A coastal survey group follows cable routes, harbour walls and outfalls in water too deep for a diver's working day. It needs a small uncrewed submarine vehicle that swims a planned track by itself, looks ahead with sonar and down with a camera, and goes over the side of a workboat with two people and a light davit.

Between dives it lies on deck in salt spray, is pushed against gunwales, and is gripped wherever a hand finds hold. The crew has a 25.6 V charger, and a two-leg sling of 25 mm webbing with sewn eyes to EN 1492-1. Sensors change from job to job, and trimming the vehicle for them must not open any dry space. At the surface it must be found by day and by night. A person alongside must be able to stop everything that moves, from either side and with the vehicle closed.

| Target | Value |
|---|---|
| Volume | 12 a year |
| Build cost, tooling included | €40,000 each at most |
| Depth, sealing | 100 m in sea water, IP68 |
| Endurance | 8 h at 170 W mean power |
| Cruise speed | 1.1 m/s or more |
| Cross-current in which it holds its track | 0.2 m/s |
| Sensor payload | 3 kg |
| Length, width, height | 2,000 × 350 × 480 mm at most |
| Mass, drained | 75 kg at most |
| Lift with trapped water, snatched at 2 g | 930 N at each sling leg |
| Snatch on one handhold | 980 N |
| Hand or line pulling at the stern | 250 N |

**Design reasoning**

## What sea and deck ask for

At 100 m the sea presses with 1,025 × 9.81 × 100 = 1.0 MPa. Eight hours at 170 W take 1,360 Wh. Two lithium iron phosphate packs of 25.6 V and 30 Ah hold 1,536 Wh and suit the voltage of the crew's charger.

A submarine that neither sinks nor rises weighs what it displaces, so the 75 kg limit is also a limit on volume. On deck the loads come from the sling, from hands and from hard edges.

## A hull between the batteries and the mass limit

The packs, with tray and straps, reach 116 mm from the axis. They must pass the hull's joints, which have a bore of 119 mm radius; seals and threads need another 21 mm outside that. This gives a 280 mm hull. At 250 mm the bore would shrink to 104 mm and the packs would not go in. At 320 mm a dry hull 920 mm long would displace 74 litres, or 76 kg, and break the limit alone. At 280 mm it displaces 57 litres, or 58 kg, and solids in the flooded ends bring the total to about 65 kg.

One long tube would save two thirds of the seals. I choose three tubes on two joint rings, because the rings give solid metal for blind threads. Lifting lugs, the two forward decks and the ribbed band are screwed there without piercing the hull.

Tubes, rings and bulkheads are 6061-T6, turned and hard anodised. Titanium would resist the sea better, but the cost aim rules it out; zinc anodes protect the aluminium instead. The 7 mm wall sees 1.0 × 140 / 7 = 20 MPa. As an endless tube without rings it would buckle at E/(4(1−ν²)) × (7/136.5)³ = 2.6 MPa. The tube ends set the wall: a 5 mm tube with the same steps would leave 0.15 mm under the screws' countersinks.

Each bulkhead is 15 mm thick in the middle. As a simply supported plate it carries 1.24 × 1.0 × (134/15)² = 99 MPa, and about twice that at a port's edge, against a yield of 240 MPa. The sea pushes each bulkhead home with 62 kN. A ring of metal between radii 135.2 and 137 mm takes this at 40 MPa, so the M5 screws do not carry depth. Every collar has two O-rings, squeezed 21%.

## Steering with the thrust

A fixed propeller with movable fins is simpler, but fin force falls with the square of speed, and inspection is slow. I swing the ducted propeller 15° each way in pitch and yaw. With an estimated 40 N of thrust this gives 40 × sin 15° = 10 N sideways even from rest.

A motor inside the hull would need a jointed shaft and a seal against 10 bar. I put the motor in its own pod on the gimbal. The pod is full of oil, which a compensator keeps 0.3 bar above the sea, so the shaft seal bears only that. A failed seal cannot flood the hull. The motor gives 1 N·m at 2,600 rpm, or 272 W, and two opposed angular-contact bearings take thrust both ways.

Two sealed screw actuators push 250 N each, of which the sea takes 50 N at full depth. On the shortest levers, 33 and 27 mm, this leaves 6.6 N·m in pitch and 5.4 N·m in yaw. The propeller sits 33 mm behind the axes, so even if all its thrust acted sideways it would ask for 1.3 N·m. A 250 N pull on the tail ring's rim, in the worst direction, makes 250 × 78 mm = 19.5 N·m, or 720 N in the yaw actuator; its self-locking screw holds 1,000 N.

Gimbal ring, motor carrier and fork arms are milled 6061-T6, turning on stainless pins in polymer bushes. Horns and yaw arm are cut from plate. The tail nests in layers: forks, ring, duct, and then an 81 mm propeller with 1.5 mm at its tips. A larger propeller would be more efficient but would need a fatter tail.

## Letting the water through

The cone is closed nearly to the stern, so the propeller draws through 26 slots, each 96 × 7 mm, in the bay ahead of it. Their 17,200 mm² carry an estimated 13 l/s at under 0.8 m/s.

Nose, bow, skirt, bay and cones flood, so they carry no pressure. At twelve a year a set of moulds would weigh on the cost aim. These fairings, the fins, housings, duct and propeller are therefore sintered in PA12 and painted. Large ones are split so that they fit a common powder bed. Walls are mostly 3 to 4 mm, with screw bosses printed in.

The sonar's window is the exception. It needs one even skin without ribs or seams, so it is ABS sheet formed over one cheap plug. Its 3.2 mm are one wavelength of 700 kHz sound in ABS.

## A rack that comes out whole

Batteries, fuses, contactor, three circuit boards and a computer sit on one rack: laser-cut acetal discs on four M8 rods. Metal sleeves in the discs carry the rods' clamping force past the plastic. The rack slides on runners and plugs into the fore bulkhead on two guide pins. Tray, straps and brackets are cut and folded 5052 sheet.

The battery tray moves 30 mm each way on a screw, set once on the bench. Later trimming uses twelve stainless weights under the nose cap and bay shells, each 0.45 kg in water. Seven off the nose make room for 3 kg of sensors. Stainless ballast leaves the compass alone.

## Stopping it, lifting it, finding it

A push button would need a hole in the hull. Instead, magnetic switches inside the wall answer to a hand magnet held on a target on either side, and open the contactor that feeds all three drives.

Two milled lugs on the fore ring take the sling's eyes in 30 × 12 mm openings. The bridge over each is 6 mm thick: 930 × 30 / 4 over 91 mm³ gives 77 MPa if the whole pull falls on its middle. Both lugs sit just aft of the centre of mass, so a light line to the guard rails keeps the vehicle level. The guard rails serve as handholds. Their 12 × 10 mm bar sees 980 × 120 / 4 over 186 mm³, or 158 MPa, if its posts gave no fixity. The rails lean 25°, so an upward pull also bends the bar sideways and makes about 185 MPa, still under yield. Strobe, radio beacons and reflectors mark the vehicle at the surface.

## Leads that follow the gimbal

The thruster's lead is tied to a tail strut, so nothing pulls on its plug; behind the tie a free loop gives what the gimbal draws. The oil hose arches over the starboard fork arm for the same reason. Inside the hull, the thruster's feed and return are twisted past the compass.

## Building and opening it

The rack is built on the aft bulkhead and tested. The joined tubes slide over it, and the fore bulkhead closes the hull. A vacuum draws the collars home and tests the seals. The gimbal is assembled on its frame, then bolted on with the tail struts; cones, duct and propeller follow. Bow, foam, sensors and nose cap come next, and the decks, band and fittings last. For service, levers in a groove beside each tube end walk the collar out.

## Check against the brief

- **Depth 100 m, IP68:** to be tested. The worked stresses stay under yield.
- **8 h at 170 W:** to be tested. The packs hold 9.0 h at that draw.
- **1.1 m/s:** to be tested; the estimate is 1.3 m/s.
- **Cross-current 0.2 m/s:** to be tested. At 1.3 m/s it must head about 9° into a steady current, which takes no lasting helm. It has no speed log, so camera and sonar must show the drift. If they can't, it needs a Doppler log.
- **Payload 3 kg:** met for trim, 7 × 0.45 = 3.15 kg of weight in water comes off. Its lead isn't in the model yet: the spare port is blanked and needs a penetrator.
- **Trimming with the dry hull shut:** met, all twelve weights sit in the flooded ends.
- **Size:** met, 1,800 × 299 × 423 mm.
- **Mass:** met, about 65 kg.
- **Sling and handhold snatch:** met, 77 and about 185 MPa against a yield of 240.
- **250 N at the stern:** to be tested. At worst the actuator sees 720 of 1,000 N and a fork arm 115 MPa. Duct vanes 2.4 mm thick would come to about 40 of PA12's 45 MPa, which spares too little where people haul. At 3.5 mm they see 40 × 2.4 / 3.5 = 27 MPa. They leave the water about 3,590 mm², no less than the 3,570 mm² beside the motor carrier's struts just ahead, and their broader edges cost about 1 N of thrust.
- **Salt spray, gunwales, stray grips:** not shown. Anodes work only under water, and the printed stub fins stand 27 mm outside the hull. Coating, fins and housings must be worked out for the deck.
- **Charger:** 25.6 V suits the packs. Socket and fuse take 10 A; the crew must confirm its current and plug.
- **Two-leg sling:** met only in part. Its eyes fit, but on two legs alone the nose dips, so the crew must add the light third line. Each vehicle is delivered with that line ready made, its length set by a trial lift with trapped water. The line is not in the model. The group must still be asked to accept it; otherwise the lugs must move forward.
- **Stop from either side:** to be tested. The magnet should give 15 mT where 5 mT is enough. Only one pole stops the drives; the other needs a guard, not drawn yet.
- **Found by day and night:** to be tested for range. Blue is hard to see at sea, so the top needs a signal colour.
- **Cost:** not costed; a full sum, tooling included, is due before release. Printed fairings, aluminium instead of titanium and a single forming plug serve it.

Some weak spots stay open. The fins on the cone stay inside the hull's radius, where gunwales do not reach them, so the vehicle is unstable in pitch at cruise and needs its autopilot, whose control loop has yet to be worked out. Astern, the propeller blows into the cone and gives little thrust, so the stopping distance must be calculated. There is no drop weight to bring up a leaking hull; one must be added, or the group asked whether it will risk the loss.

design.py (build123d, millimetres) builds the pieces and their assembly, and ends with product, the parts list, where each made piece names the folder of its shop programs. Its other words: bodies: what moves as one, the first standing still; joins: how the copies of a body hold; joints: a tree, each at 0 in the pose drawn; holds_by: the pair that keeps a setting, or hand, or load; stops: copies that meet at the end of a range; loops: pins that close a linkage; couples: gears, screws, belts and cables; cables: drawn only; order: each copy with the way it comes from, and how far; show: about six seconds of the product at work; beside: lies by the product; in_place: wound, tied or threaded where it sits; yearly: how many are made in a year; spec: the ratings, loads, sizes and flows of such a product; drives: what moves each axis; tools: tool points with their payload; balances: it walks, flies, swims or balances. Part 1 of 4:

FILE: design.py
"""Small uncrewed submarine: a dry hull of three tubes, flooded nose and tail, and a ducted propeller on a gimbal.

x runs aft from the nose, z is up and port is -y. Angles round the hull count from the top toward port.
Fairings are drawn from the nose datum on their own axis; the gimbal's pieces from the point where its axes cross.
"""

import functools
import math
from collections import namedtuple

from build123d import *


# ---------------------------------------------------------------- tools of the drawing

Bore = namedtuple("Bore", "place d depth thread full sink ream", defaults=(0, 0, 0, 0))
PITCH = {3: 0.5, 4: 0.7, 5: 0.8, 6: 1, 8: 1.25, 10: 1.5, 14: 1.5}
CORE = {3: 2.5, 4: 3.3, 5: 4.2, 6: 5, 8: 6.8, 10: 8.5, 14: 12.5}
CLEAR = {3: 3.4, 4: 4.5, 5: 5.5, 6: 6.6, 8: 8.5}
SUNK_HEAD = {3: 6.72, 4: 8.96, 5: 11.2}  # ISO 10642
SUNK = 0.2  # countersunk heads lie this far under the skin
DRILL_POINT = 0.3  # height of a 118 degree point, in diameters
UP = (Align.CENTER, Align.CENTER, Align.MIN)
SIDES = (1, -1)  # port, starboard


def polar(r, angle):
    """y and z of a point on a circle round the axis."""
    return -r * math.sin(math.radians(angle)), r * math.cos(math.radians(angle))


def radial(x, angle, r):
    """A place on a round skin; its z points outward."""
    return Pos(x, 0, 0) * Rot(angle, 0, 0) * Pos(0, 0, r)


def aft(x, y=0, z=0):
    """A place whose z points aft."""
    return Pos(x, y, z) * Location(Plane.YZ)


def fore(x, y=0, z=0):
    """A place whose z points forward."""
    return Pos(x, y, z) * Rot(0, 0, 180) * Location(Plane.YZ)


def abeam(x, y, z):
    """A place whose z points away from the middle plane."""
    return Pos(x, y, z) * Rot(-math.copysign(90, y), 0, 0)


def under(x, y, z):
    """A place whose z points down."""
    return Pos(x, y, z) * Rot(180, 0, 0)


def lift(place, height):
    return place * Pos(0, 0, height)


def both(*angles):
    return [side * angle for angle in angles for side in SIDES]


def outline(points, plane=Plane.XY, radius=0):
    """A sketch of straight lines; a third number in a point rounds that corner."""
    with BuildSketch(plane) as sketch:
        add(Face(Wire.make_polygon([p[:2] for p in points])))
        for p in points:
            if r := p[2] if len(p) > 2 else radius:
                fillet(sketch.vertices().sort_by_distance((*p[:2], 0))[0], r)
    return sketch.sketch


def sector(x0, x1, r0, r1, start=0, end=360):
    """Part of a ring round the x axis."""
    with BuildPart() as ring:
        revolve(outline([(x0, r0), (x1, r0), (x1, r1), (x0, r1)], Plane.XZ.rotated((start, 0, 0))), Axis.X, end - start)
    return ring.part


def rod(place, d, low, high):
    """A cylinder on a place's z axis."""
    return Solid.make_cylinder(d / 2, high - low).moved(lift(place, low))


def block(place, length, width, low, high):
    """A box on a place's z axis."""
    return Solid.make_box(length, width, high - low).moved(place * Pos(-length / 2, -width / 2, low))


def cut(*tools):
    add(list(tools), mode=Mode.SUBTRACT)


def mirrored(part):
    with BuildPart() as other:
        add(part)
        mirror(about=Plane.XZ, mode=Mode.REPLACE)
    return other.part


def tapped(place, m, full, through=False):
    """A thread of that full depth; a blind one is drilled three pitches deeper."""
    full += 2 * PITCH[m] * through
    return Bore(place, CORE[m], full + 3 * PITCH[m], m, full)


def countersunk(place, m, depth):
    return Bore(place, CLEAR[m], depth, sink=SUNK_HEAD[m] + 2 * SUNK)


def drill(bores):
    """Drills, taps and countersinks into the part that is being built."""
    tools = []
    for bore in bores:
        r = (bore.ream or bore.d) / 2
        mouth = max(r, bore.thread / 2)
        steps = [(bore.sink / 2, 0), (mouth, mouth - bore.sink / 2)] if bore.sink else [(mouth, 0)]
        if bore.thread:
            steps += [(mouth, -bore.full), (r, -bore.full)]
        steps += [(r, -bore.depth), (0, -bore.depth - DRILL_POINT * bore.d), (0, 0)]
        tools.append(Solid.revolve(Face(Wire.make_polygon([(u, 0, w) for u, w in steps])), 360, Axis.Z).moved(bore.place))
    cut(*tools)


# ---------------------------------------------------------------- stations along the vehicle

AXIS_Z = 146  # the ribbed band stands on the floor
TAIL_DROP = 8  # the tail's axis lies under the hull's
NOSE_TIP, NOSE_END, BOW_END, HULL_START = 80, 235, 348, 352
RING_X = (852, 1060)
HULL_END, SKIRT_START, SKIRT_END = 1264, 1268, 1372
COLLAR_START, BAY_END, CONE_SEAM, CONE_END = 1488, 1544, 1695, 1769
PIVOT_X, STERN = 1750, 1800
GAP, BOND = 0.3, 0.1  # beside printed and laser-cut pieces; under bonded ones

# ---------------------------------------------------------------- pressure hull

HULL_R, TUBE_BORE_R, SEAT_R, COLLAR_PLAY = 140, 133, 134, 0.08  # collar fit 268 H8/f7, once the hard anodising has grown 0.015 on each face
MOUTH_R, STEP_X = 134.8, 12  # a wider mouth lets the seals pass the screw holes untouched
COLLAR_R, STEP_R, COLLAR_LENGTH, LAND = SEAT_R - COLLAR_PLAY, MOUTH_R - COLLAR_PLAY, 35, 20
SEAL_CORD, SEAL_BORE, GROOVE_WIDTH, GROOVE_R = 3.53, 262, 4.8, 131.2  # static seal groove to ISO 3601-2
GROOVE_X = (17, 25)
COLLAR_SCREW_X, COLLAR_ANGLES = 8, range(0, 360, 30)  # blind, outboard of the seals
BONDING_ANGLE = 180  # each collar's lowest screw sits in bare metal at both ends, and so joins the sections to the anodes
TUBE_SPANS = {"fore": (HULL_START, RING_X[0] - LAND / 2), "mid": (RING_X[0] + LAND / 2, RING_X[1] - LAND / 2), "aft": (RING_X[1] + LAND / 2, HULL_END)}
TUBE_SEAT = [(0, MOUTH_R + 0.4), (1.5, MOUTH_R), (STEP_X + 0.5, MOUTH_R), (STEP_X + 3.5, SEAT_R), (COLLAR_LENGTH + 2, SEAT_R), (COLLAR_LENGTH + 4, TUBE_BORE_R)]
TUBE_RIM = [(0, HULL_R - 0.8), (0.8, HULL_R)]
PRY_WIDTH, PRY_R = 2, 137  # a groove beside each tube's end, in which two levers walk the collar out of its seals
COLLAR = [(-PRY_WIDTH - 0.5, HULL_R), (-PRY_WIDTH, HULL_R - 0.5), (-PRY_WIDTH, PRY_R), (0, PRY_R), (0, STEP_R), (STEP_X, STEP_R), (STEP_X + 0.8, COLLAR_R),
          (COLLAR_LENGTH - 3, COLLAR_R), (COLLAR_LENGTH, COLLAR_R - 0.8)]
RING_BORE_R = 119
RING_OUTSIDE = [(LAND / 2 + x, r) for x, r in COLLAR]
RING_INSIDE = [(45, 125.5), (44.5, 125), (30, 125), (25, RING_BORE_R + 1), (20, RING_BORE_R)]
DECK_ANGLE, LUG_ANGLES, KEEL_ANGLE = 18, (52, 76), 168
RING_SCREW_R = 146
RING_BORES = [
    *(tapped(radial(side * (LAND / 2 + COLLAR_SCREW_X), a, STEP_R), 5, 8.5) for side in SIDES for a in COLLAR_ANGLES),
    *(tapped(radial(0, a, HULL_R), 5, 12) for a in both(DECK_ANGLE, *LUG_ANGLES, KEEL_ANGLE)),
]

# Bulkhead: x counts from the tube's end into the hull
FLANGE, PILOT_X, PILOT_R, PLATE_X, RIM_X = BOW_END - HULL_START, -7, 82, 8, 18
BULKHEAD_FACE = [(PILOT_X, PILOT_R - 0.5), (PILOT_X + 0.5, PILOT_R), (FLANGE, PILOT_R), (FLANGE, HULL_R - 0.8), (FLANGE + 0.8, HULL_R)]
BULKHEAD_INSIDE = [(COLLAR_LENGTH, 124.5), (COLLAR_LENGTH - 0.5, 124), (RIM_X, 124), (RIM_X, 88), (PLATE_X, 80)]
PORT_R, PORT_ANGLES, PORT_D = 62, (0, *both(45, 90), 135, 180), 10.2  # the lowest is a spare, for the payload
POWER_ANGLE, POWER_D = -135, 14.5  # charging forward, the thruster aft
FRAME_R, STRUT_ANGLES, FAIRING_ANGLES = 100, range(0, 360, 60), range(30, 360, 60)  # 12 x M6 on a 200 circle
RODS = [(-50, 96), (50, 96), (-95, -48), (95, -48)]
GUIDES, GUIDE_D = [(y, 20) for y in both(100)], 12  # pins that carry the rack's front end
ESC_SCREWS = [(y, z) for y in (-29, 29) for z in (-14, 14)]  # thruster controller aft, bow plug forward
PROBE_Z, PROBE_SCREW_Y = -112, 14


def frame_point(angle):
    """y and z, from the hull's axis, on the circle that carries struts and fairings."""
    y, z = polar(FRAME_R, angle)
    return y, z - TAIL_DROP


BULKHEAD_BORES = [
    *(tapped(radial(COLLAR_SCREW_X, a, STEP_R), 5, 8.5) for a in COLLAR_ANGLES),
    *(Bore(fore(PILOT_X, *polar(PORT_R, a)), PORT_D, PLATE_X - PILOT_X + 1) for a in PORT_ANGLES),
    Bore(fore(PILOT_X, *polar(PORT_R, POWER_ANGLE)), POWER_D, PLATE_X - PILOT_X + 1),
    *(tapped(fore(FLANGE, *frame_point(a)), 6, 12) for a in (*STRUT_ANGLES, *FAIRING_ANGLES)),
    *(tapped(aft(RIM_X, y, z), 8, 12) for y, z in RODS + GUIDES),
    *(tapped(aft(RIM_X, y, PROBE_Z), 3, 6.5) for y in both(PROBE_SCREW_Y)),
    *(tapped(aft(PLATE_X, y, z), 3, 6.5) for y, z in ESC_SCREWS),
    tapped(fore(PILOT_X), 5, 7.5),  # for an anode among the stainless ports
]


def tube_length(which):
    return TUBE_SPANS[which][1] - TUBE_SPANS[which][0]


def tube_bores(which, bonding):
    return [countersunk(radial(x, a, HULL_R), 5, 8) for x in (COLLAR_SCREW_X, tube_length(which) - COLLAR_SCREW_X) for a in COLLAR_ANGLES
            if (a == BONDING_ANGLE) == bonding]


def hull_tube(which, *bores):
    end = [*TUBE_SEAT[::-1], *TUBE_RIM]
    with BuildPart() as tube:
        revolve(outline([*end, *((tube_length(which) - x, r) for x, r in end[::-1])]), Axis.X)
        drill([*tube_bores(which, False), *tube_bores(which, True), *bores])
    return tube.part


def make_fore_tube():
    with BuildPart() as tube:
        add(hull_tube("fore", *RAIL_PORTS))
        cut(*(rod(seat, RAIL_GLAND[0], -RAIL_GLAND[1], 1) for seat in RAIL_SEATS))
    return tube.part


def make_mid_tube():
    return hull_tube("mid")


def make_aft_tube():
    return hull_tube("aft")


def make_joint_ring():
    half = [*RING_OUTSIDE, *RING_INSIDE]
    with BuildPart() as ring:
        revolve(outline([*half, *((-x, r) for x, r in half[::-1])]), Axis.X)
        for x in GROOVE_X:
            for start in (LAND / 2 + x, -LAND / 2 - x - GROOVE_WIDTH):
                cut(sector(start, start + GROOVE_WIDTH, GROOVE_R, HULL_R))
        drill(RING_BORES)
    return ring.part


def make_bulkhead():
    with BuildPart() as bulkhead:
        revolve(outline([(PILOT_X, 0), *BULKHEAD_FACE, *COLLAR, *BULKHEAD_INSIDE, (PLATE_X, 0)]), Axis.X)
        for x in GROOVE_X:
            cut(sector(x, x + GROOVE_WIDTH, GROOVE_R, HULL_R))
        drill(BULKHEAD_BORES)
    return bulkhead.part


# ---------------------------------------------------------------- rack, battery tray and ballast

# All of it slides on runners through the joint rings: it is drawn out with the aft bulkhead, and plugs into the fore bulkhead as it goes home.
DISC, DISC_R, DISC_PITCH = 8, RING_BORE_R - 0.5, 104
RACK_END = HULL_END - RIM_X
DISC_X = [RACK_END - k * DISC_PITCH for k in (4, 3, 2, 1)]  # front faces
PACK_PITCH, PACK_WIDTH, PACK_HEIGHT, PACK_Z = 170, 154, 150, -72
PAD, PAD_HEIGHT = 6, 22  # rubber beside and between the packs, which keeps them 3.5 clear of the straps' screws
PACK_LENGTH = PACK_PITCH - PAD / 2
TRAY_END, TRIM, TRIM_NUT, TRIM_SCREW = 12, 30, 7, (95, -28)  # an M6 screw in the front disc moves the tray and holds it
TRAY_LENGTH = 2 * (PACK_PITCH + TRAY_END)
BAY_LENGTH = TRAY_LENGTH + 2 * TRIM + TRIM_NUT
FRONT_DISC_X, TRAY_X = DISC_X[0] - BAY_LENGTH - DISC, DISC_X[0] - TRIM - TRAY_LENGTH / 2
SPACER_D, SPACER_WALL, ROD_LENGTH, ROD_SET = 14, 2.5, 878, 10
LIMITER_D = 12  # a metal sleeve in each disc takes the rods' 5 kN (8 N m) from spacer to spacer; the acetal is only caught between them
RUNNER_THICK, RUNNER_ANGLE, RUNNER_RAMP = 6, 150, 60
# The fixed ballast is stainless, which leaves the compass alone. It lies aft, against the weights or the payload in the nose.
BALLAST_WIDTH, BALLAST_HEIGHT, BALLAST_Z, BALLAST_LENGTH = 100, 25, -89.5, 185
BALLAST_SCREWS = [(y, BALLAST_Z) for y in (-30, 30)]
BALLAST_BORES = [tapped(fore(0, y, z), 6, 12) for y, z in BALLAST_SCREWS]
BOARD_Z, BOARD_SIZE, BOARD_THICK, STANDOFF = 12, (104, 84), 1.6, 10
BOARD_HOLES = [(y, z) for y in (-45, 45) for z in (-35, 35)]
COMPUTER_HOLES = [(y, z) for y in (-29, 29) for z in (-24.5, 24.5)]  # 58 x 49, the Raspberry Pi pattern, with M3 holes in its carrier
BOW_SOCKET, FLANGE_HOLES, TOP_WINDOW_Z, SIDE_WINDOW_Y = (44, 20), both(BOARD_HOLES[1][1]), 88, 86
# Each magnetic switch points at its target, its tip as far out as the joint rings let it pass. The magnet gives 15 mT there, three times what sets it.
SWITCH_ANGLE, SWITCH_TIP_R, SWITCH_LENGTH, SWITCH_HEAD, SWITCH_REACH, SWITCH_MAGNET = 58, DISC_R - 0.5, 30, 4, 36, (15, 20)
SWITCH_SEATS = [(DISC_X[1], SWITCH_ANGLE), (DISC_X[1], -SWITCH_ANGLE), (DISC_X[2], -SWITCH_ANGLE)]  # the two stops, then the main switch
BRACKET_SHEET, BRACKET_WIDTH, BRACKET_LENGTH, BRACKET_R, BRACKET_TOP = 2, 28, SWITCH_REACH + 10, SWITCH_TIP_R - SWITCH_LENGTH, 112
BRACKET_SCREWS = [(y, 104) for y in both(9)]
DISC_BORES = [
    *(tapped(fore(0, y, BOARD_Z + z), 3, DISC, True) for y, z in BOARD_HOLES + COMPUTER_HOLES),
    *(tapped(Rot(a, 0, 0) * fore(0, y, z), 3, DISC, True) for a in both(SWITCH_ANGLE) for y, z in BRACKET_SCREWS),
]
FRONT_DISC_BORES = [tapped(fore(0, y, 0), 3, DISC, True) for y in FLANGE_HOLES]
TRAY_SHEET, TRAY_HALF, TRAY_LIP, TRAY_TAB, BEND_R = 2, PACK_WIDTH / 2 + PAD, 50, 72, 2
STRAP_SHEET, STRAP_WIDTH, STRAP_SCREW_Z, STRAP_END_Z, STRAP_SLOT = 1.5, 30, -34, -46, 8.5  # slots let a strap be drawn down on its pack
PACK_X = both((PACK_LENGTH + PAD) / 2)[::-1]
TRAY_SCREW_Y, TRAY_END_HALF, TRAY_END_TOP, PILOT_D, TAPPING_CLEAR, CLINCH_D = 62, 107, -18, 2.8, 3.9, 5.4
TRAY_BORES = [Bore(abeam(x, side * (TRAY_HALF + TRAY_SHEET), STRAP_SCREW_Z), CLINCH_D, TRAY_SHEET + 1) for x in PACK_X for side in SIDES]
TRAY_SCREWS = [(side * (PACK_PITCH + TRAY_END / 2), y) for side in SIDES for y in both(TRAY_SCREW_Y)]
TRAY_END_BORES = [
    tapped(fore(0, *TRIM_SCREW), 6, TRAY_END, True),
    *(Bore(under(TRAY_END / 2, y, PACK_Z), PILOT_D, 13) for y in both(TRAY_SCREW_Y)),
]


def disc_sketch():
    """What the discs share: the rim, the rod holes and the upper cable window."""
    with BuildSketch() as sketch:
        Circle(DISC_R)
        with Locations(*RODS):
            Circle((LIMITER_D + 0.2) / 2, mode=Mode.SUBTRACT)
        with Locations((0, TOP_WINDOW_Z)):
            RectangleRounded(76, 36, 10, mode=Mode.SUBTRACT)
    return sketch.sketch


def module_disc(slotted):
    with BuildPart() as disc:
        with BuildSketch(Plane.YZ):
            add(disc_sketch())
            with Locations(*((y, 6) for y in both(SIDE_WINDOW_Y))):
                RectangleRounded(36, 68, 10, mode=Mode.SUBTRACT)
            with Locations((0, BOARD_Z)):
                Circle(25, mode=Mode.SUBTRACT)
            if slotted:
                with Locations((0, BALLAST_Z)):
                    Rectangle(BALLAST_WIDTH + 2 * GAP, BALLAST_HEIGHT + 2 * GAP, mode=Mode.SUBTRACT)
            else:
                with Locations(*BALLAST_SCREWS):
                    Circle(CLEAR[6] / 2, mode=Mode.SUBTRACT)
        extrude(amount=DISC)
        drill(DISC_BORES)
    return disc.part


def make_rack_disc():
    return module_disc(slotted=True)


def make_ballast_disc():
    """The third of the four: the ballast bar is screwed to it, and lies in the slot of the fourth."""
    return module_disc(slotted=False)


def make_front_disc():
    with BuildPart() as disc:
        with BuildSketch(Plane.YZ):
            add(disc_sketch())
            RectangleRounded(BOW_SOCKET[0] + 2, BOW_SOCKET[1] + 2, 2, mode=Mode.SUBTRACT)
            with Locations(*GUIDES):
                Circle(GUIDE_D / 2 + GAP, mode=Mode.SUBTRACT)
            with Locations(TRIM_SCREW):
                Circle(CLEAR[6] / 2, mode=Mode.SUBTRACT)
        extrude(amount=DISC)
        drill(FRONT_DISC_BORES)
    return disc.part


def make_switch_bracket():
    """It stands on a disc's front face; z counts from the hull's axis."""
    shelf = BRACKET_R + BRACKET_SHEET
    with BuildPart() as bracket:
        extrude(outline([(0, BRACKET_TOP), (0, BRACKET_R, BEND_R + BRACKET_SHEET), (-BRACKET_LENGTH, BRACKET_R), (-BRACKET_LENGTH, shelf),
                         (-BRACKET_SHEET, shelf, BEND_R), (-BRACKET_SHEET, BRACKET_TOP)], Plane.XZ), BRACKET_WIDTH / 2, both=True)
        cut(rod(Pos(-SWITCH_REACH, 0, 0), CLEAR[8], BRACKET_R, shelf), *(rod(fore(0, y, z), CLEAR[3], 0, BRACKET_SHEET) for y, z in BRACKET_SCREWS))
    return bracket.part


def spacer(length):
    with BuildPart() as tube:
        with BuildSketch(Plane.YZ):
            Circle(SPACER_D / 2)
            Circle(SPACER_D / 2 - SPACER_WALL, mode=Mode.SUBTRACT)
        extrude(amount=length)
    return tube.part


def make_rack_spacer():
    return spacer(DISC_PITCH - DISC)


def make_tray_rail():
    return spacer(BAY_LENGTH)


def runner(which):
    """It is bonded on edge into its tube, level with the rings' bores. Its tongues reach over their collars, and a ramp leads in from the aft mouth."""
    length, foot, sole = tube_length(which), COLLAR_LENGTH + 5, TUBE_BORE_R - BOND
    tongue = [(23, RING_BORE_R), (18, RING_BORE_R + 1), (18, 122.4), (20, 124.4), (foot - 4, 124.4), (foot, sole)]
    front = [(foot - 2, RING_BORE_R), (foot - 2, sole - 2), (foot, sole)] if which == "fore" else tongue
    back = [(foot + RUNNER_RAMP, RING_BORE_R), (foot, sole - 1), (foot, sole)] if which == "aft" else tongue
    with BuildPart() as strip:
        extrude(outline([*front, *((length - x, r) for x, r in back[::-1])], Plane.XZ), RUNNER_THICK / 2, both=True)
    return strip.part


def make_fore_runner():
    return runner("fore")


def make_mid_runner():
    return runner("mid")


def make_aft_runner():
    return runner("aft")


def make_ballast_bar():
    with BuildPart() as bar:
        with BuildSketch(Plane.YZ), Locations((0, BALLAST_Z)):
            Rectangle(BALLAST_WIDTH, BALLAST_HEIGHT)
        extrude(amount=BALLAST_LENGTH)
        drill(BALLAST_BORES)
    return bar.part


def channel(half, base, end, sheet):
    """The section of a bent U: inside half width, z of its floor's inner face and of its legs' ends."""
    out = base - math.copysign(sheet, end - base)
    return outline([(-half, end), (-half, base, BEND_R), (half, base, BEND_R), (half, end), (half + sheet, end),
                    (half + sheet, out, BEND_R + sheet), (-half - sheet, out, BEND_R + sheet), (-half - sheet, end)], Plane.YZ)


def make_battery_tray():
    with BuildPart() as tray:
        extrude(channel(TRAY_HALF, PACK_Z, PACK_Z + TRAY_LIP, TRAY_SHEET), PACK_PITCH - 0.5, both=True)
        add(block(Pos(0, 0, PACK_Z), TRAY_LENGTH - 1, 2 * TRAY_TAB, -TRAY_SHEET, 0))
        cut(*(rod(Pos(x, y, PACK_Z), TAPPING_CLEAR, -TRAY_SHEET, 0) for x, y in TRAY_SCREWS))
        drill(TRAY_BORES)
    return tray.part


def make_battery_strap():
    with BuildPart() as strap:
        extrude(channel(TRAY_HALF + TRAY_SHEET, PACK_Z + PACK_HEIGHT, STRAP_END_Z, STRAP_SHEET), STRAP_WIDTH / 2, both=True)
        with BuildSketch(Plane.XZ), Locations((0, STRAP_SCREW_Z)):
            SlotOverall(STRAP_SLOT, CLEAR[4], rotation=90)
        extrude(amount=PACK_WIDTH, both=True, mode=Mode.SUBTRACT)
    return strap.part


def make_tray_end():
    with BuildPart() as end:
        with BuildSketch(Plane.YZ) as plan:
            with Locations((0, PACK_Z)):
                Rectangle(2 * TRAY_END_HALF, TRAY_END_TOP - PACK_Z, align=(Align.CENTER, Align.MIN))
            Circle(DISC_R - 2, mode=Mode.INTERSECT)
            fillet(plan.vertices(), 4)
        extrude(amount=TRAY_END)
        cut(*(rod(aft(0, y, z), SPACER_D + GAP, 0, TRAY_END) for y, z in RODS[2:]))
        drill(TRAY_END_BORES)
    return end.part


# Sockets on the three boards: reference, then y and z from the board's middle.
POWER_SOCKETS = {"J1": (-44, -12), "J2": (44, -12), "J3": (-44, 14), "J4": (44, 14), "J5": (-27, 35), "J6": (-14, 35), "J7": (18, 35)}
NAVIGATION_SOCKETS = {"J1": (-44, -12), "J2": (44, -12), "J3": (-44, 14), "J4": (44, 14), "J5": (-28, 35), "J6": (-9, 35), "J7": (9, 35), "J8": (28, 35)}
MOTOR_SOCKETS = {"J1": (-44, -12), "J2": (44, -12), "J3": (-44, 14), "J4": (44, 14), "J5": (-14, 35), "J6": (14, 35)}


def board():
    with BuildPart() as pcb:
        with BuildSketch():
            RectangleRounded(*BOARD_SIZE, 3)
            with Locations(*BOARD_HOLES):
                Circle(1.6, mode=Mode.SUBTRACT)
        extrude(amount=BOARD_THICK)
    return pcb.part


def make_power_board():
    return board()


def make_navigation_board():
    return board()


def make_motor_board():
    return board()


# ---------------------------------------------------------------- nose

NOSE_AXES, NOSE_FULLNESS, NOSE_DROOP = (300, 138.7), 2.5, 30  # a full ellipse whose centre sinks toward the tip
NOSE_SPIGOT_R, NOSE_SPIGOT_X, NOSE_SCREW_X, NOSE_SCREW_R, NOSE_ANGLES = 129, 218, 225, 134.9, both(40, 140)
SHELL_WALL, SEAM_RIB, FAIRING_FLANGE, INSERT_D, INSERT_LENGTH = 4, 3, 5, 5, 6
DOME_WALL, DOME_LAP, LAMP_D = 3.2, 8, 48  # one wavelength of 700 kHz in ABS, which lets the sonar through
MAST_X, MAST_Z, MAST_SEAT, MAST_STEM, CAMERA_X, VENT_X, VENT_ANGLE = 333, 141, 8, 16, 176, 200, 16
BOW_AIR_X, BOW_AIR_D = MAST_X - 14, 4  # on the top seam, just ahead of the mast's seat
PLATE_THICK, PLATE_AFT, PLATE_R, NOSE_STRUT_ANGLES, STRUT_AF = 4, 209, 110, both(60, 120), 10
SONAR_Z, CAMERA_Z, SENSOR_SCREW, THERMOMETER, CHARGER = 10, -74, 13, (-44, 24), (44, 24)
FOAM_THICK, FOAM_R, FOAM_BORE_R, FOAM_COUNT, TOOL_HOLE_R = 25, 122, 64, 3, 18
NOSE_BOSS, NOSE_BOSS_R = 14, 119  # the inserts' bosses, which the foam passes with 1 mm all round
NOSE_WEIGHTS = [(y, CAMERA_Z) for y in both(50)]
HATCH_X, HATCH_ANGLES = (280, 334), (45, 64)
FOAM_BORES = [Bore(fore(0, *frame_point(a)), 10.8, FOAM_THICK + 1) for a in NOSE_STRUT_ANGLES[:2]]  # tight on the struts' corners


def fairing_flange(x0, x1):
    """The flange by which the bow section and the skirt sit on a bulkhead's pilot."""
    with BuildPart() as flange:
        add(sector(x0, x1, PILOT_R + GAP, HULL_R - 2))
        cut(*(rod(aft(x0, *frame_point(a)), 14, 0, x1 - x0) for a in STRUT_ANGLES))
        cut(*(rod(aft(x0, *frame_point(a)), CLEAR[6], 0, x1 - x0) for a in FAIRING_ANGLES))
    return flange.part


def insert_hole(place):
    """The room for a heat-set insert, and for the screw's tip under it."""
    return rod(place, INSERT_D, -INSERT_LENGTH - 2.5, 1)


def round_loft(rows, ruled=False):
    return Solid.make_loft([Wire.make_circle(r, Plane.YZ.offset(x).shift_origin((x, 0, z))) for x, r, z in rows], ruled)


def nose_row(x, depth=0):
    """Station, radius and height of a circle on the nose's skin, or at a depth square to the skin."""
    u = 1 - x / NOSE_AXES[0]
    r = NOSE_AXES[1] * (1 - u * u) ** (1 / NOSE_FULLNESS)
    slope = math.atan(2 * u * r / (NOSE_FULLNESS * NOSE_AXES[0] * (1 - u * u)))
    return x + depth * math.sin(slope), r - depth * math.cos(slope), -NOSE_DROOP * math.cos(math.pi / 2 * x / NOSE_END) ** 2


def nose_body(end, wall=0):
    """The nose up to a station, or with a wall the room in it."""
    rows = [nose_row(0.5 + (k * k - 1) / 255 * (end - 0.5), wall) for k in range(1, 17)]
    return round_loft([(wall, *rows[0][1:]), *rows[1:-1], (end, *rows[-1][1:])])


# Nose, bow section, skirt and tail cone have seams that let them fit the powder bed
def make_nose_tip():
    """The sonar's window: a dome of one skin without ribs, which the beam meets nearly square for 54 degrees to each side."""
    with BuildPart() as tip:
        add(nose_body(NOSE_END))
        cut(nose_body(NOSE_END, DOME_WALL))
        split(bisect_by=Plane.YZ.offset(NOSE_TIP - BOND), keep=Keep.BOTTOM)
    return tip.part


@functools.cache
def make_port_nose_half():
    with BuildPart() as room:
        add(nose_body(NOSE_SPIGOT_X - 2, SHELL_WALL))
        cut(block(Pos(), 2 * CAMERA_X, 2 * SEAM_RIB, -HULL_R, HULL_R))
        add(nose_body(CAMERA_X + 1, 3 * SHELL_WALL))  # leaves ribs along the bonded seam
    with BuildPart() as lip:  # the dome is bonded over it with an elastic sealant
        front, back = NOSE_TIP - DOME_LAP, NOSE_TIP + 3
        add(round_loft([nose_row(front, DOME_WALL + GAP), nose_row(NOSE_TIP, DOME_WALL + GAP), nose_row(back, 2)], True))
        cut(round_loft([nose_row(x, DOME_WALL + 3.5) for x in (front - 4, back + 4)], True))
    with BuildPart() as half:
        add(nose_body(NOSE_END))
        cut(room.part)
        split(bisect_by=Plane.YZ.offset(NOSE_TIP))
        add(lip.part)
        cut(rod(aft(NOSE_SPIGOT_X), 2 * (NOSE_SPIGOT_R + GAP), -3, 20))
        revolve(outline([(NOSE_END - 1.5, 136.5), (NOSE_END + 0.5, 134.5), (NOSE_END + 0.5, 136.5)]), Axis.X, mode=Mode.SUBTRACT)
        cut(rod(under(CAMERA_X, 0, -105), LAMP_D + 10, 0, 40))  # port for the camera and its lamp
        for a in both(VENT_ANGLE):  # rimmed vents over the temperature probe
            add(rod(radial(VENT_X, a, 129) * Rot(0, -7, 0), 15, 0, 3))
            cut(rod(radial(VENT_X, a, 115), 9, 0, 30))
        for a in NOSE_ANGLES:
            seat = radial(NOSE_SCREW_X, a, NOSE_SCREW_R)
            drill([countersunk(seat, 4, 8)])
            cut(rod(seat, SUNK_HEAD[4] + 2 * SUNK, 0, 4))
        split(bisect_by=Plane.XZ)
    return half.part


def make_starboard_nose_half():
    return mirrored(make_port_nose_half())


@functools.cache
def make_port_bow_half():
    inner = NOSE_SPIGOT_R - SHELL_WALL
    with BuildPart() as bow:
        with BuildSketch():
            with BuildLine():
                ThreePointArc((NOSE_END + 1.2, 136.2), (290, 139), (BOW_END - 1, HULL_R))
                Polyline((BOW_END - 1, HULL_R), (BOW_END, HULL_R - 1), (BOW_END, 136), (290, 135), (250, 133), (NOSE_END + 2, inner),
                         (NOSE_SPIGOT_X, inner), (NOSE_SPIGOT_X, NOSE_SPIGOT_R - 1), (NOSE_SPIGOT_X + 1, NOSE_SPIGOT_R),
                         (NOSE_END, NOSE_SPIGOT_R), (NOSE_END, 135), (NOSE_END + 1.2, 136.2))
            make_face()
        revolve(axis=Axis.X)
        add(fairing_flange(BOW_END - FAIRING_FLANGE, BOW_END))
        for a in NOSE_ANGLES:
            seat = radial(NOSE_SCREW_X, a, NOSE_SPIGOT_R - 0.1)
            add(block(radial(NOSE_SCREW_X, a, 0), NOSE_BOSS, NOSE_BOSS, NOSE_BOSS_R, NOSE_SPIGOT_R - 1))
            cut(insert_hole(seat))
        add(rod(Pos(MAST_X, 0, MAST_Z), 18, -MAST_SEAT, 0))
        cut(rod(Pos(MAST_X, 0, MAST_Z), CLEAR[8], -MAST_SEAT, 0))
        for side in SIDES:
            low, high = sorted(side * a for a in HATCH_ANGLES)
            add(sector(*HATCH_X, 135.5, 141.5, low, high))
            cut(sector(HATCH_X[0] + 6, HATCH_X[1] - 6, 137.5, 145, low + 2.5, high - 2.5))
            add(rod(radial(sum(HATCH_X) / 2, (low + high) / 2, 137), 14, 0, 4))
            add(rod(radial(305, side * 103, 137), 10, 0, 4.5))
            add(sector(NOSE_END + 6, BOW_END - 4, 135.5, 140.3, side * 34 - 0.6, side * 34 + 0.6))
            cut(*(rod(radial(x, side * a, 130), 11, 0, 15) for x, a in ((272, 76), (326, 76), (262, 125))))  # flood holes
        cut(rod(under(320, 0, -130), 11, 0, 15))  # drain
        cut(rod(radial(BOW_AIR_X, 0, 130), BOW_AIR_D, 0, 15))  # air hole
        split(bisect_by=Plane.XZ)
    return bow.part


def make_starboard_bow_half():
    return mirrored(make_port_bow_half())


def strut_bores(length):
    return [tapped(fore(0), 6, 14), tapped(aft(length), 6, 14)]


def strut(length):
    with BuildPart() as bar:
        with BuildSketch(Plane.YZ):
            RegularPolygon(STRUT_AF / 2, 6, major_radius=False)
        extrude(amount=length)
        drill(strut_bores(length))
    return bar.part


def make_nose_strut():
    return strut(BOW_END - PLATE_AFT)


def make_sensor_plate():
    with BuildPart() as plate:
        with BuildSketch(Plane.YZ):
            with Locations((0, -TAIL_DROP)):
                Circle(PLATE_R)
            with Locations(*map(frame_point, NOSE_STRUT_ANGLES)):
                Circle(CLEAR[6] / 2, mode=Mode.SUBTRACT)
            for z in (SONAR_Z, CAMERA_Z):
                with Locations((0, z)):
                    Circle(6, mode=Mode.SUBTRACT)
                with Locations(*((y, z) for y in both(SENSOR_SCREW))):
                    Circle(CLEAR[4] / 2, mode=Mode.SUBTRACT)
            with Locations(THERMOMETER, *NOSE_WEIGHTS):
                Circle(CLEAR[8] / 2, mode=Mode.SUBTRACT)
            with Locations(CHARGER):
                Circle(5.25, mode=Mode.SUBTRACT)
            with Locations(*((y, -4) for y in both(PORT_R))):  # one lies in line with the vacuum port, the other takes the payload's lead
                Circle(TOOL_HOLE_R, mode=Mode.SUBTRACT)
            with Locations((0, 66)):
                SlotOverall(90, 40, mode=Mode.SUBTRACT)
        extrude(amount=PLATE_THICK)
    return plate.part


def make_foam_block():  # rigid polyurethane buoyancy foam for 300 m
    with BuildPart() as foam:
        with BuildSketch(Plane.YZ):
            Circle(FOAM_R)
            Circle(FOAM_BORE_R, mode=Mode.SUBTRACT)
            with Locations((0, -50)):
                Rectangle(3 * FOAM_R, FOAM_R, align=(Align.CENTER, Align.MAX), mode=Mode.SUBTRACT)
            with Locations((-PORT_R, 0)):  # the way to the vacuum port
                Circle(14, mode=Mode.SUBTRACT)
            for a in NOSE_ANGLES[:2]:
                with Locations(polar(NOSE_BOSS_R + 4, a)):
                    Rectangle(NOSE_BOSS + 2, 10, rotation=a, mode=Mode.SUBTRACT)
        extrude(amount=FOAM_THICK)
        drill(FOAM_BORES)
    return foam.part


# ---------------------------------------------------------------- tail fairings

SKIRT_ROWS = [(SKIRT_START, HULL_R, 0), (1290, 138.5, -1), (1350, 122, -TAIL_DROP), (SKIRT_END, 122, -TAIL_DROP)]
BAY_BORE_R, BAY_SKIN_R, RIB_R, CONE_R, SEAM_R, CONE_WALL = 112, 115, 118.5, 109, 82, 3
BAY_LAP, FRAME_X, FRAME_THICK, FRAME_BORE_R = 14, 1505, 5, 54
CONE_START, BELLY_END, BELLY_ANGLE = FRAME_X + FRAME_THICK, 1650, 144
BAY_BEAD = [(COLLAR_START, 122.5), (COLLAR_START + 3, 122.5), (COLLAR_START + 6, 120)]  # round the collar's front edge
BAY_OUTSIDE = [(SKIRT_END, RIB_R), (COLLAR_START, RIB_R), *BAY_BEAD, (COLLAR_START + 14, 120), (BAY_END, 114)]
BAY_ANGLES = (45, 135)
BAY_SCREWS = [(SKIRT_END + 7, RIB_R, BAY_BORE_R - GAP), (BAY_END - 12, 115.4, CONE_R - GAP)]  # x, seat radius, insert radius
RIB_PITCH, SLOT_WIDTH = 9, 7
INLET_ANGLES = (55, 62, *range(84, 175, RIB_PITCH))  # the propeller draws its water between the ribs
LAMP_X, LAMP_ANGLES, LAMP_R, REFLECTOR_D, REFLECTOR_THICK = 1508, (64, 95, 118), 120.5, 16, 2
CONE_CORNER, LIP_R = (1762, 68.5), 58  # the lip stands clear of the swinging duct
AFT_SPIGOT, AFT_SPIGOT_R, AFT_SCREW_X, AFT_SCREW_R, AFT_ANGLES = 14, 78, CONE_SEAM - 7, 83, both(55, 125)
POST_D, POST_DEPTH, WELL_D, FLOOR = 9, 11.5, 7.4, 3
DORSAL_POSTS = [radial(1630, 0, 99), radial(1715, 0, 86)]
KEEL_POSTS = [radial(1670, 180, 90), radial(1708, 180, 85)]
SIDE_POSTS = [radial(1650, 90, 91), radial(1672, 90, 87.5)]
STUB_ANGLE, STUB_X, STUB_R = 120, (1284, 1312), 140
BLISTERS = [(1585, 72, 40, 6.5), (1580, 94, 30, 5)]  # x, angle, length, height
FIN_FLANGE = (1596, 1744, 19, 2.5)  # front, aft end, half width, thickness
MODEM_POSTS = [Pos(x, y, z) for x, z in ((1298, 133), (1360, 112)) for y in both(46)]
TOWER_POSTS = [Pos(x, y, 110) for x in (1402, 1498) for y in both(38)]
TURN_OVER = Rot(180, 0, 0)


def add_post(place):
    """A boss with a flat top, for a thread-forming screw."""
    add(rod(place, POST_D, -POST_DEPTH, 0))
    cut(rod(place, PILOT_D, -POST_DEPTH, 0))


def screw_well(place):
    """What a piece loses where it is screwed down on a post."""
    return [rod(place, POST_D + 2 * GAP, -POST_DEPTH, 0), rod(place, TAPPING_CLEAR, 0, FLOOR), rod(place, WELL_D, FLOOR, 60)]


def add_reflector_seat(place, depth):
    add(rod(place, REFLECTOR_D + 5, -depth, 1))
    cut(rod(place, REFLECTOR_D + GAP, 0, 12))


def skirt_body(grow):
    return round_loft([(x, r + grow, z) for x, r, z in SKIRT_ROWS], True)


def tail_envelope():
    """The room that bay and cones take, with a joint's gap round it."""
    profile = [*BAY_OUTSIDE, (BAY_END + GAP, 114), (BAY_END + GAP, CONE_R), (CONE_SEAM, SEAM_R), CONE_CORNER]
    with BuildPart() as room:
        revolve(outline([(SKIRT_END, 0), *((x - GAP * (x == COLLAR_START), r + GAP) for x, r in profile), (CONE_CORNER[0], 0)]), Axis.X)
    return room.part


@functools.cache
def make_port_skirt_half():
    tail = Pos(0, 0, -TAIL_DROP)
    lap_r, strap = BAY_BORE_R - GAP, SKIRT_ROWS[2][0]
    with BuildPart() as skirt:
        add(skirt_body(0))
        add(sector(SKIRT_END, SKIRT_END + BAY_LAP, 0, lap_r).moved(tail))
        for side in SIDES:
            arc = lambda *angles: sorted(side * a for a in angles)
            for x in (strap, SKIRT_END - 4):  # the strap's rims
                rim = outline([(x - 7, 118), (x + 3.7, 118), (x + 3.7, 125), (x, 125)], Plane.XZ.rotated((arc(40, 176)[0], 0, 0)))
                revolve(tail * rim, Axis.X.located(tail), 136)
            add([sector(strap + 3, SKIRT_END - 3, 118, 124, *arc(a, a + 3)).moved(tail) for a in range(42, 66, 7)])
            add(sector(1336, SKIRT_END - 6, 118, 134, *arc(68, 90)).moved(tail))  # buckle
            add(sector(1330, SKIRT_END - 6, 118, 132, *arc(94, 98)).moved(tail))
            add(block(radial(1346, side * STUB_ANGLE, 0), 22, 16, 118, 147))
            add(block(radial(1308, side * 39, 126) * Rot(0, 17, 0), 42, 24, -2, 9))  # cover
            add(block(radial(1321, side * 78, 128) * Rot(0, 15, 0), 22, 28, -1, 4.5))  # plate
            add(rod(radial(1300, side * 72, 130), 16, 0, 8))
            add(rod(radial(1296, side * 103, 130), 14, 0, 10))
            add(block(radial(sum(STUB_X) / 2, side * STUB_ANGLE, 0), 48, 14, 130, STUB_R))
        cut(round_loft([(x, r - SHELL_WALL, z) for x, r, z in SKIRT_ROWS[:3]] + [(SKIRT_END - 6, lap_r - SHELL_WALL, -TAIL_DROP),
                                                                                (SKIRT_END + BAY_LAP, lap_r - SHELL_WALL, -TAIL_DROP)], True))
        add(fairing_flange(SKIRT_START, SKIRT_START + FAIRING_FLANGE))
        for a in both(*BAY_ANGLES):
            seat = tail * radial(BAY_SCREWS[0][0], a, lap_r - 0.1)
            add(block(lift(seat, -1), 13, 13, -9, 0))
            cut(insert_hole(seat))
        for post in MODEM_POSTS:
            add_post(post)
        for a in both(STUB_ANGLE):
            for x in STUB_X:
                seat = radial(x, a, STUB_R)
                cut(rod(seat, TAPPING_CLEAR, -FLOOR, 0), rod(seat, WELL_D, -14, -FLOOR))
        with BuildSketch(Plane.XY.offset(105)), Locations((1322, 0)):  # way up for the dorsal cables
            RectangleRounded(36, 66, 10)
        extrude(amount=40, mode=Mode.SUBTRACT)
        cut(rod(under(SKIRT_START + 11, 0, -130), 8, 0, 15))  # drain
        split(bisect_by=Plane.XZ)
    return skirt.part


def make_starboard_skirt_half():
    return mirrored(make_port_skirt_half())


@functools.cache
def make_port_bay_shell():
    first, last = SKIRT_END + BAY_LAP + 2, COLLAR_START - 4
    with BuildPart() as shell:
        revolve(outline([(SKIRT_END, BAY_BORE_R), *BAY_OUTSIDE, (BAY_END, CONE_R), (CONE_START + 8, CONE_R), (CONE_START + 3, BAY_BORE_R)]), Axis.X)
        split(bisect_by=Plane.XZ.offset(GAP / 2))
        cut(sector(first, last, BAY_SKIN_R, RIB_R + 1, 41, 52), sector(first, last, BAY_SKIN_R + 1.5, RIB_R + 1, 52, 67))
        add([sector(x, x + 24, BAY_SKIN_R - 1, RIB_R + 1, 42.5, 50.5) for x in (first + 4, first + 34)])  # inspection plates
        add(sector(SKIRT_END + 2, COLLAR_START + 2, BAY_SKIN_R, 123, 68, 73))  # main rib
        add(block(radial(1436, 74, BAY_SKIN_R), 10, 22, 0, 10))  # catch
        cut(sector(first, last, BAY_SKIN_R, RIB_R + 1, 76, 80))
        for a in INLET_ANGLES:
            with BuildSketch(Plane(radial((first + last) / 2, a, BAY_BORE_R - 2))):
                SlotOverall(last - first, SLOT_WIDTH)
            extrude(amount=12, mode=Mode.SUBTRACT)
        for a in LAMP_ANGLES:
            add_reflector_seat(radial(LAMP_X, a, LAMP_R), 5)
        for post in TOWER_POSTS:
            if post.position.Y < 0:
                add_post(Pos(0, 0, TAIL_DROP) * post)
        for x, r, _ in BAY_SCREWS:
            for a in BAY_ANGLES:
                drill([countersunk(radial(x, a, r), 4, 8)])
                cut(rod(radial(x, a, r), SUNK_HEAD[4] + 2 * SUNK, 0, 4))
    return shell.part


def make_starboard_bay_shell():
    return mirrored(make_port_bay_shell())


@functools.cache
def cone_shell():
    lap_r, socket = CONE_R - GAP, AFT_SPIGOT_R + GAP
    with BuildPart() as cone:
        revolve(outline([(CONE_START, lap_r), (BAY_END + 1, lap_r), (CONE_SEAM - 2.2, SEAM_R + GAP), (CONE_SEAM, SEAM_R - 1.9), (CONE_SEAM, socket),
                         (CONE_SEAM - AFT_SPIGOT - 2, socket), (CONE_SEAM - AFT_SPIGOT - 7, 82.7), (BAY_END, lap_r - CONE_WALL),
                         (CONE_START, lap_r - CONE_WALL)]), Axis.X)
        for a in both(*BAY_ANGLES):
            add(block(radial(CONE_START + 15, a, 0), 30, 13, FRAME_R - 6, lap_r - 1))
            cut(insert_hole(fore(CONE_START, *polar(FRAME_R, a))), insert_hole(radial(BAY_SCREWS[1][0], a, lap_r - 0.1)))
        for x, angle, length, height in BLISTERS:
            for a in both(angle):
                with BuildSketch(Plane(radial(x, a, 100) * Rot(0, 10, 0))):
                    SlotOverall(length, 14)
                extrude(amount=height)
        for post in (DORSAL_POSTS[0], KEEL_POSTS[0], *SIDE_POSTS, *(TURN_OVER * p for p in SIDE_POSTS)):
            add_post(post)
        for a in AFT_ANGLES:
            drill([countersunk(radial(AFT_SCREW_X, a, AFT_SCREW_R), 4, 7)])
            cut(rod(radial(AFT_SCREW_X, a, AFT_SCREW_R), SUNK_HEAD[4] + 2 * SUNK, 0, 4))
    return cone.part


def cone_part(mode):
    with BuildPart() as part:
        add(cone_shell())
        add(sector(CONE_START, BELLY_END, SEAM_R, CONE_R, BELLY_ANGLE, 360 - BELLY_ANGLE), mode=mode)
    return part.part


def make_tail_cone():
    return cone_part(Mode.SUBTRACT)


def make_belly_panel():
    return cone_part(Mode.INTERSECT)


def make_aft_cone():
    front, bore = CONE_SEAM - AFT_SPIGOT, AFT_SPIGOT_R - CONE_WALL
    with BuildPart() as cone:
        revolve(outline([(front, bore), (front, AFT_SPIGOT_R - 1), (front + 1, AFT_SPIGOT_R), (CONE_SEAM, AFT_SPIGOT_R), (CONE_SEAM, SEAM_R - 2.2),
                         (CONE_SEAM + 2.2, SEAM_R - 0.4), CONE_CORNER, (CONE_END, LIP_R + 2), (CONE_END, LIP_R), (CONE_END - 2, LIP_R + 1),
                         (CONE_CORNER[0] - 1.5, CONE_CORNER[1] - 2.2), (CONE_SEAM + 20, bore)]), Axis.X)
        for a in AFT_ANGLES:
            seat = radial(AFT_SCREW_X, a, AFT_SPIGOT_R - 0.1)
            add(rod(lift(seat, -1), 12, -7, 0))
            cut(insert_hole(seat))
        pad = FORK_Y + FORK_THICK + 0.5
        for side in SIDES:  # a knock from the side passes from the fork to these pads
            corners = [(front + 1, bore + 1), (front + 6, pad), (PIVOT_X + FORK_STEP, pad), (PIVOT_X + FORK_STEP, bore + 1)]
            extrude(outline([(x, side * y) for x, y in corners]), 10, both=True)
        for post in (DORSAL_POSTS[1], KEEL_POSTS[1]):
            add_post(post)
    return cone.part


def tail_fin(plan, posts, edge, *foot):
    """A fin from the body that holds its outer shape: it is cut to the cones and screwed to two posts."""
    with BuildPart() as fin:
        add(plan)
        fillet(fin.edges(), edge)
        for flange in foot:
            add(flange)
        cut(tail_envelope())
        for post in posts:
            cut(*screw_well(post))
    return fin.part


def make_dorsal_fin():
    ends = [(1595, 15, 107), (1740, 12, 97)]  # x, half width, top
    front, back, half, thick = FIN_FLANGE
    with BuildPart() as flange:
        revolve(outline([(BAY_END, 0), *((x, r + GAP + thick) for x, r in ((BAY_END, CONE_R), (CONE_SEAM, SEAM_R), CONE_CORNER)), (CONE_CORNER[0], 0)]), Axis.X)
        extrude(outline([(front, -half), (back, 3 - half), (back, half - 3), (front, half)], Plane.XY.offset(60), 4), CONE_R, dir=(0, 0, 1), mode=Mode.INTERSECT)
    body = Solid.make_loft([outline([(-w, 60), (w, 60), (w, top), (-w, top)], Plane.YZ.offset(x)).wire() for x, w, top in ends], True)
    return tail_fin(body, DORSAL_POSTS, 2, flange.part)

def make_keel_fin():
    side = outline([(1600, -60), (1600, -99), (1640, -100), (1718, -100), (1742, -76), (1742, -60)], Plane.XZ.offset(-8)).face()
    return tail_fin(Solid.extrude(side, (0, -16, 0)), KEEL_POSTS, 3)


def make_side_fin():
    plan = outline([(1638, -70), (1638, -93), (1646, -98), (1684, -94), (1693, -86), (1693, -70)], Plane.XY.offset(-14)).face()
    return tail_fin(Solid.extrude(plan, (0, 0, 28)), SIDE_POSTS, 2.5)


def make_stub_fin():
    with BuildPart() as fin:
        extrude(outline([(SKIRT_START + 2, STUB_R), (1326, STUB_R), (1322, 167, 3), (1259, 167, 3)], Plane.XZ), 5, both=True)
        cut(*(rod(radial(x, 0, STUB_R), PILOT_D, 0, POST_DEPTH) for x in STUB_X))
    return fin.part


# ---------------------------------------------------------------- deck and housings

DECK_ROWS = [(745, 26, 143), (795, 42, 150), (850, 56, 153), (1290, 56, 153), (1376, 54, 148), (BAY_END, 45, 128)]  # x, half width, crown
DECK_SEAMS, DECK_WALL, TONGUE = (935, 1080, 1376), 3, 10
DECK_SCREW, DECK_PAD = Pos(DECK_SEAMS[1] + 10, 0, DECK_ROWS[2][2]), 4  # holds the modem housing's front end on a tongue of the fore deck
# z, front, aft end, and half width at the front, the middle and the aft end; foot, then top
SAIL = [(125, 722, 924, 21, 41, 33), (218, 738, 917, 16, 34, 27)]
MODEM_HOUSING = [(140, 1238, 1370, 14, 39, 27), (222, 1248, 1362, 11, 34, 23)]
TOWER = [(70, 1378, 1594, 21, 33, 28), (227, 1380, 1588, 17, 25, 19)]
SAIL_AERIAL_X, TOWER_STUB_X, ARRAY_X, BEACON_X, MODEM_X = (807, 854), 1390, 1480, (1434, 1531, 1555), 1298
TOWER_AERIAL_X, SPIGOT_D, SAIL_LEAD_X, TOWER_LEAD_X = (TOWER_STUB_X, ARRAY_X, *BEACON_X), 8, 830, 1456
SAIL_BLEND = [(136, 716, 932, 28, 49, 41), (164, 729, 921, 18.5, 37.5, 30)]
TOWER_BLEND = [(78, 1530, 1594, 38, 39, 35), (110, 1530, 1591, 27, 27, 23.5)]
TOWER_PEG_X, SAIL_KNOB_X, TOE_RAIL, TOE_RAIL_D = 1512, 838, (51, 149.5), 8
SAIL_STUDS = [abeam(904, y, 195) for y in both(31)]
TOWER_STUDS = [abeam(x, side * y, z) for x, y, z in ((1416, 22, 200), (1556, 29, 116)) for side in SIDES]
STUD_D, TOWER_BOX_X, TOWER_BOX_RIBS = 8, 1519, (-9, 0, 9)
CONDUIT, CONDUIT_D = [(1084, 59, 132), (1275, 59, 132), (1372, 61, 107)], 8  # along each side of the aft deck
SAIL_LAMPS = [abeam(858, y, 177) for y in both(-38)]
TOWER_LAMPS = [abeam(1457, y, 208) for y in both(-26.5)]
DECK_LAMPS = [abeam(1346, y, 130) for y in both(-58)]


def deck_section(x, half, crown):
    foot, shoulder = 70, crown - 8
    flare = half + 0.2 * (shoulder - foot)
    with BuildSketch(Plane.YZ.offset(x)) as section:
        with BuildLine():
            Polyline((-half, shoulder), (-flare, foot), (flare, foot), (half, shoulder))
            ThreePointArc((half, shoulder), (0, crown), (-half, shoulder))
        make_face()
        fillet(section.vertices().group_by(Axis.Y)[-1], 8)
    return section.sketch.wire()


def deck_body(start, end, wall=0):
    """The deck between two stations, or with a wall the room under it."""
    def row(x):
        a, b = next((a, b) for a, b in zip(DECK_ROWS, DECK_ROWS[1:]) if x <= b[0])
        t = (x - a[0]) / (b[0] - a[0])
        return deck_section(x, *(u + t * (v - u) - wall for u, v in zip(a[1:], b[1:])))
    return Solid.make_loft([row(x) for x in (start, *(r[0] for r in DECK_ROWS if start < r[0] < end), end)], True)


def housing_body(rows, wall=0, edge=0):
    """A tapered housing with bowed sides, or with a wall the room in it."""
    plans = []
    for (z, x0, x1, front, middle, back), top in zip(rows, (0, 1)):
        with BuildSketch(Plane.XY.offset(z - wall * top)) as plan:
            with BuildLine():
                for side in SIDES:
                    ThreePointArc((x0 + wall, side * (front - wall)), ((x0 + x1) / 2, side * (middle - wall)), (x1 - wall, side * (back - wall)))
                Line((x0 + wall, wall - front), (x0 + wall, front - wall))
                Line((x1 - wall, wall - back), (x1 - wall, back - wall))
            make_face()
            fillet(plan.vertices(), 9 - wall)
        plans.append(plan.sketch.wire())
    with BuildPart() as body:
        add(Solid.make_loft(plans, True))
        if edge:
            fillet(body.edges().group_by(Axis.Z)[-1], edge)
    return body.part


def hull_envelope():
    return rod(aft(HULL_START), 2 * HULL_R + GAP, 0, SKIRT_START - HULL_START)


def add_ring_feet(x):
    """Two feet with countersunk holes, by which a deck stands on a joint ring."""
    for a in both(DECK_ANGLE):
        seat = radial(x, a, RING_SCREW_R)
        add(rod(seat, 16, HULL_R - RING_SCREW_R, 8))
        drill([countersunk(seat, 5, 8)])
        cut(rod(seat, SUNK_HEAD[5] + 2 * SUNK, 0, 20))


def add_tongue(x):
    """A lip that reaches forward under the next deck."""
    crown = DECK_ROWS[2][2] - DECK_WALL
    add([block(Pos(x, 0, crown), 2 * TONGUE, 20, -3, -0.6), block(Pos(x + TONGUE / 2 + GAP, 0, crown), TONGUE, 20, -3, 1)])


def add_columns(posts, top):
    for post in posts:
        add(rod(post, 12, 0, top(post) - post.position.Z))
        cut(*screw_well(post))


def make_sail():
    top, end = SAIL[1][0], DECK_SEAMS[0] - GAP
    with BuildPart() as sail:
        add([deck_body(DECK_ROWS[0][0], end), housing_body(SAIL, edge=8), housing_body(SAIL_BLEND)])
        add([rod(Pos(SAIL_KNOB_X, 0, top), STUD_D, -1, 4), *(rod(stud, STUD_D, -2, 3) for stud in SAIL_STUDS)])
        add([rod(fore(end, side * TOE_RAIL[0], TOE_RAIL[1]), TOE_RAIL_D, 0, 30) for side in SIDES])
        for lamp in SAIL_LAMPS:
            add_reflector_seat(lamp, 4)
        cut(deck_body(DECK_ROWS[0][0] + 20, end + 1, DECK_WALL), housing_body(SAIL, DECK_WALL, 5), hull_envelope())
        add_ring_feet(RING_X[0])
        cut(*(rod(Pos(x, 0, top), SPIGOT_D + 2 * GAP, -DECK_WALL, 0) for x in SAIL_AERIAL_X))
        cut(rod(Pos(770, 0, top), 4, -DECK_WALL, 0))  # air hole
    return sail.part


def make_fore_deck():
    start, end = DECK_SEAMS[0], DECK_SEAMS[1] - GAP
    with BuildPart() as deck:
        add(deck_body(start, end))
        for side in SIDES:
            add(rod(aft(start, side * TOE_RAIL[0], TOE_RAIL[1]), TOE_RAIL_D, 0, 68))
            add(block(radial(958, side * 27, HULL_R), 20, 16, -2, 9))
            add(block(radial(1022, side * 23, HULL_R), 44, 12, -2, 13))
        cut(deck_body(start - 1, end + 1, DECK_WALL), hull_envelope())
        add_ring_feet(RING_X[1])
        add_tongue(start)
        sole = HULL_R + GAP - DECK_SCREW.position.Z
        add([block(DECK_SCREW * Pos(-6, 0, 0), 26, 14, sole, -DECK_PAD - GAP), block(DECK_SCREW * Pos(-15, 0, 0), 8, 14, sole, -1)])
        cut(rod(lift(DECK_SCREW, -DECK_PAD), INSERT_D, sole, 0))
    return deck.part


def make_modem_housing():
    start, end, top = DECK_SEAMS[1], DECK_SEAMS[2] - GAP, MODEM_HOUSING[1][0]
    with BuildPart() as seam:  # across the deck
        add(block(Pos(1222, 0, 0), 1.5, 2 * HULL_R, 100, 160))
        cut(deck_body(1220, 1224, 0.8))
    with BuildPart() as flutes:  # up the housing's sides
        add([block(Pos(x, 0, 0), 3, 100, 160, top - 9) for x in (1272, 1312, 1340)])
        cut(housing_body(MODEM_HOUSING, 1.2))
    with BuildPart() as conduit:
        with BuildLine():
            FilletPolyline(*CONDUIT, radius=60)
        with BuildSketch(Plane(CONDUIT[0], z_dir=(1, 0, 0))):
            Circle(CONDUIT_D / 2)
        sweep()
    with BuildPart() as housing:
        add([deck_body(start, end), housing_body(MODEM_HOUSING, edge=2), conduit.part, mirrored(conduit.part)])
        lid = [(z, x0 - 1.5, x1 + 1.5, *(w + 1.5 for w in widths)) for z in (top - 6, top - 2.5) for _, x0, x1, *widths in MODEM_HOUSING[1:]]
        add(housing_body(lid))
        for lamp in DECK_LAMPS:
            add_reflector_seat(lamp, 4)
        cut(deck_body(start - 1, end + 1, DECK_WALL), housing_body(MODEM_HOUSING, DECK_WALL))
        cut(hull_envelope(), skirt_body(GAP), rod(aft(SKIRT_END - 1, 0, -TAIL_DROP), 2 * (SKIRT_ROWS[-1][1] + GAP), 0, 10))
        cut(seam.part, flutes.part)
        add_columns(MODEM_POSTS, lambda post: 145 if post.position.X < 1340 else 141.5)
        add(block(DECK_SCREW, 14, 14, -DECK_PAD, -1))
        drill([countersunk(DECK_SCREW, 4, DECK_PAD)])
        cut(rod(Pos(MODEM_X, 0, top), 16.5, -DECK_WALL, 0), rod(Pos(1335, 0, top), 4, -DECK_WALL, 0))
    return housing.part
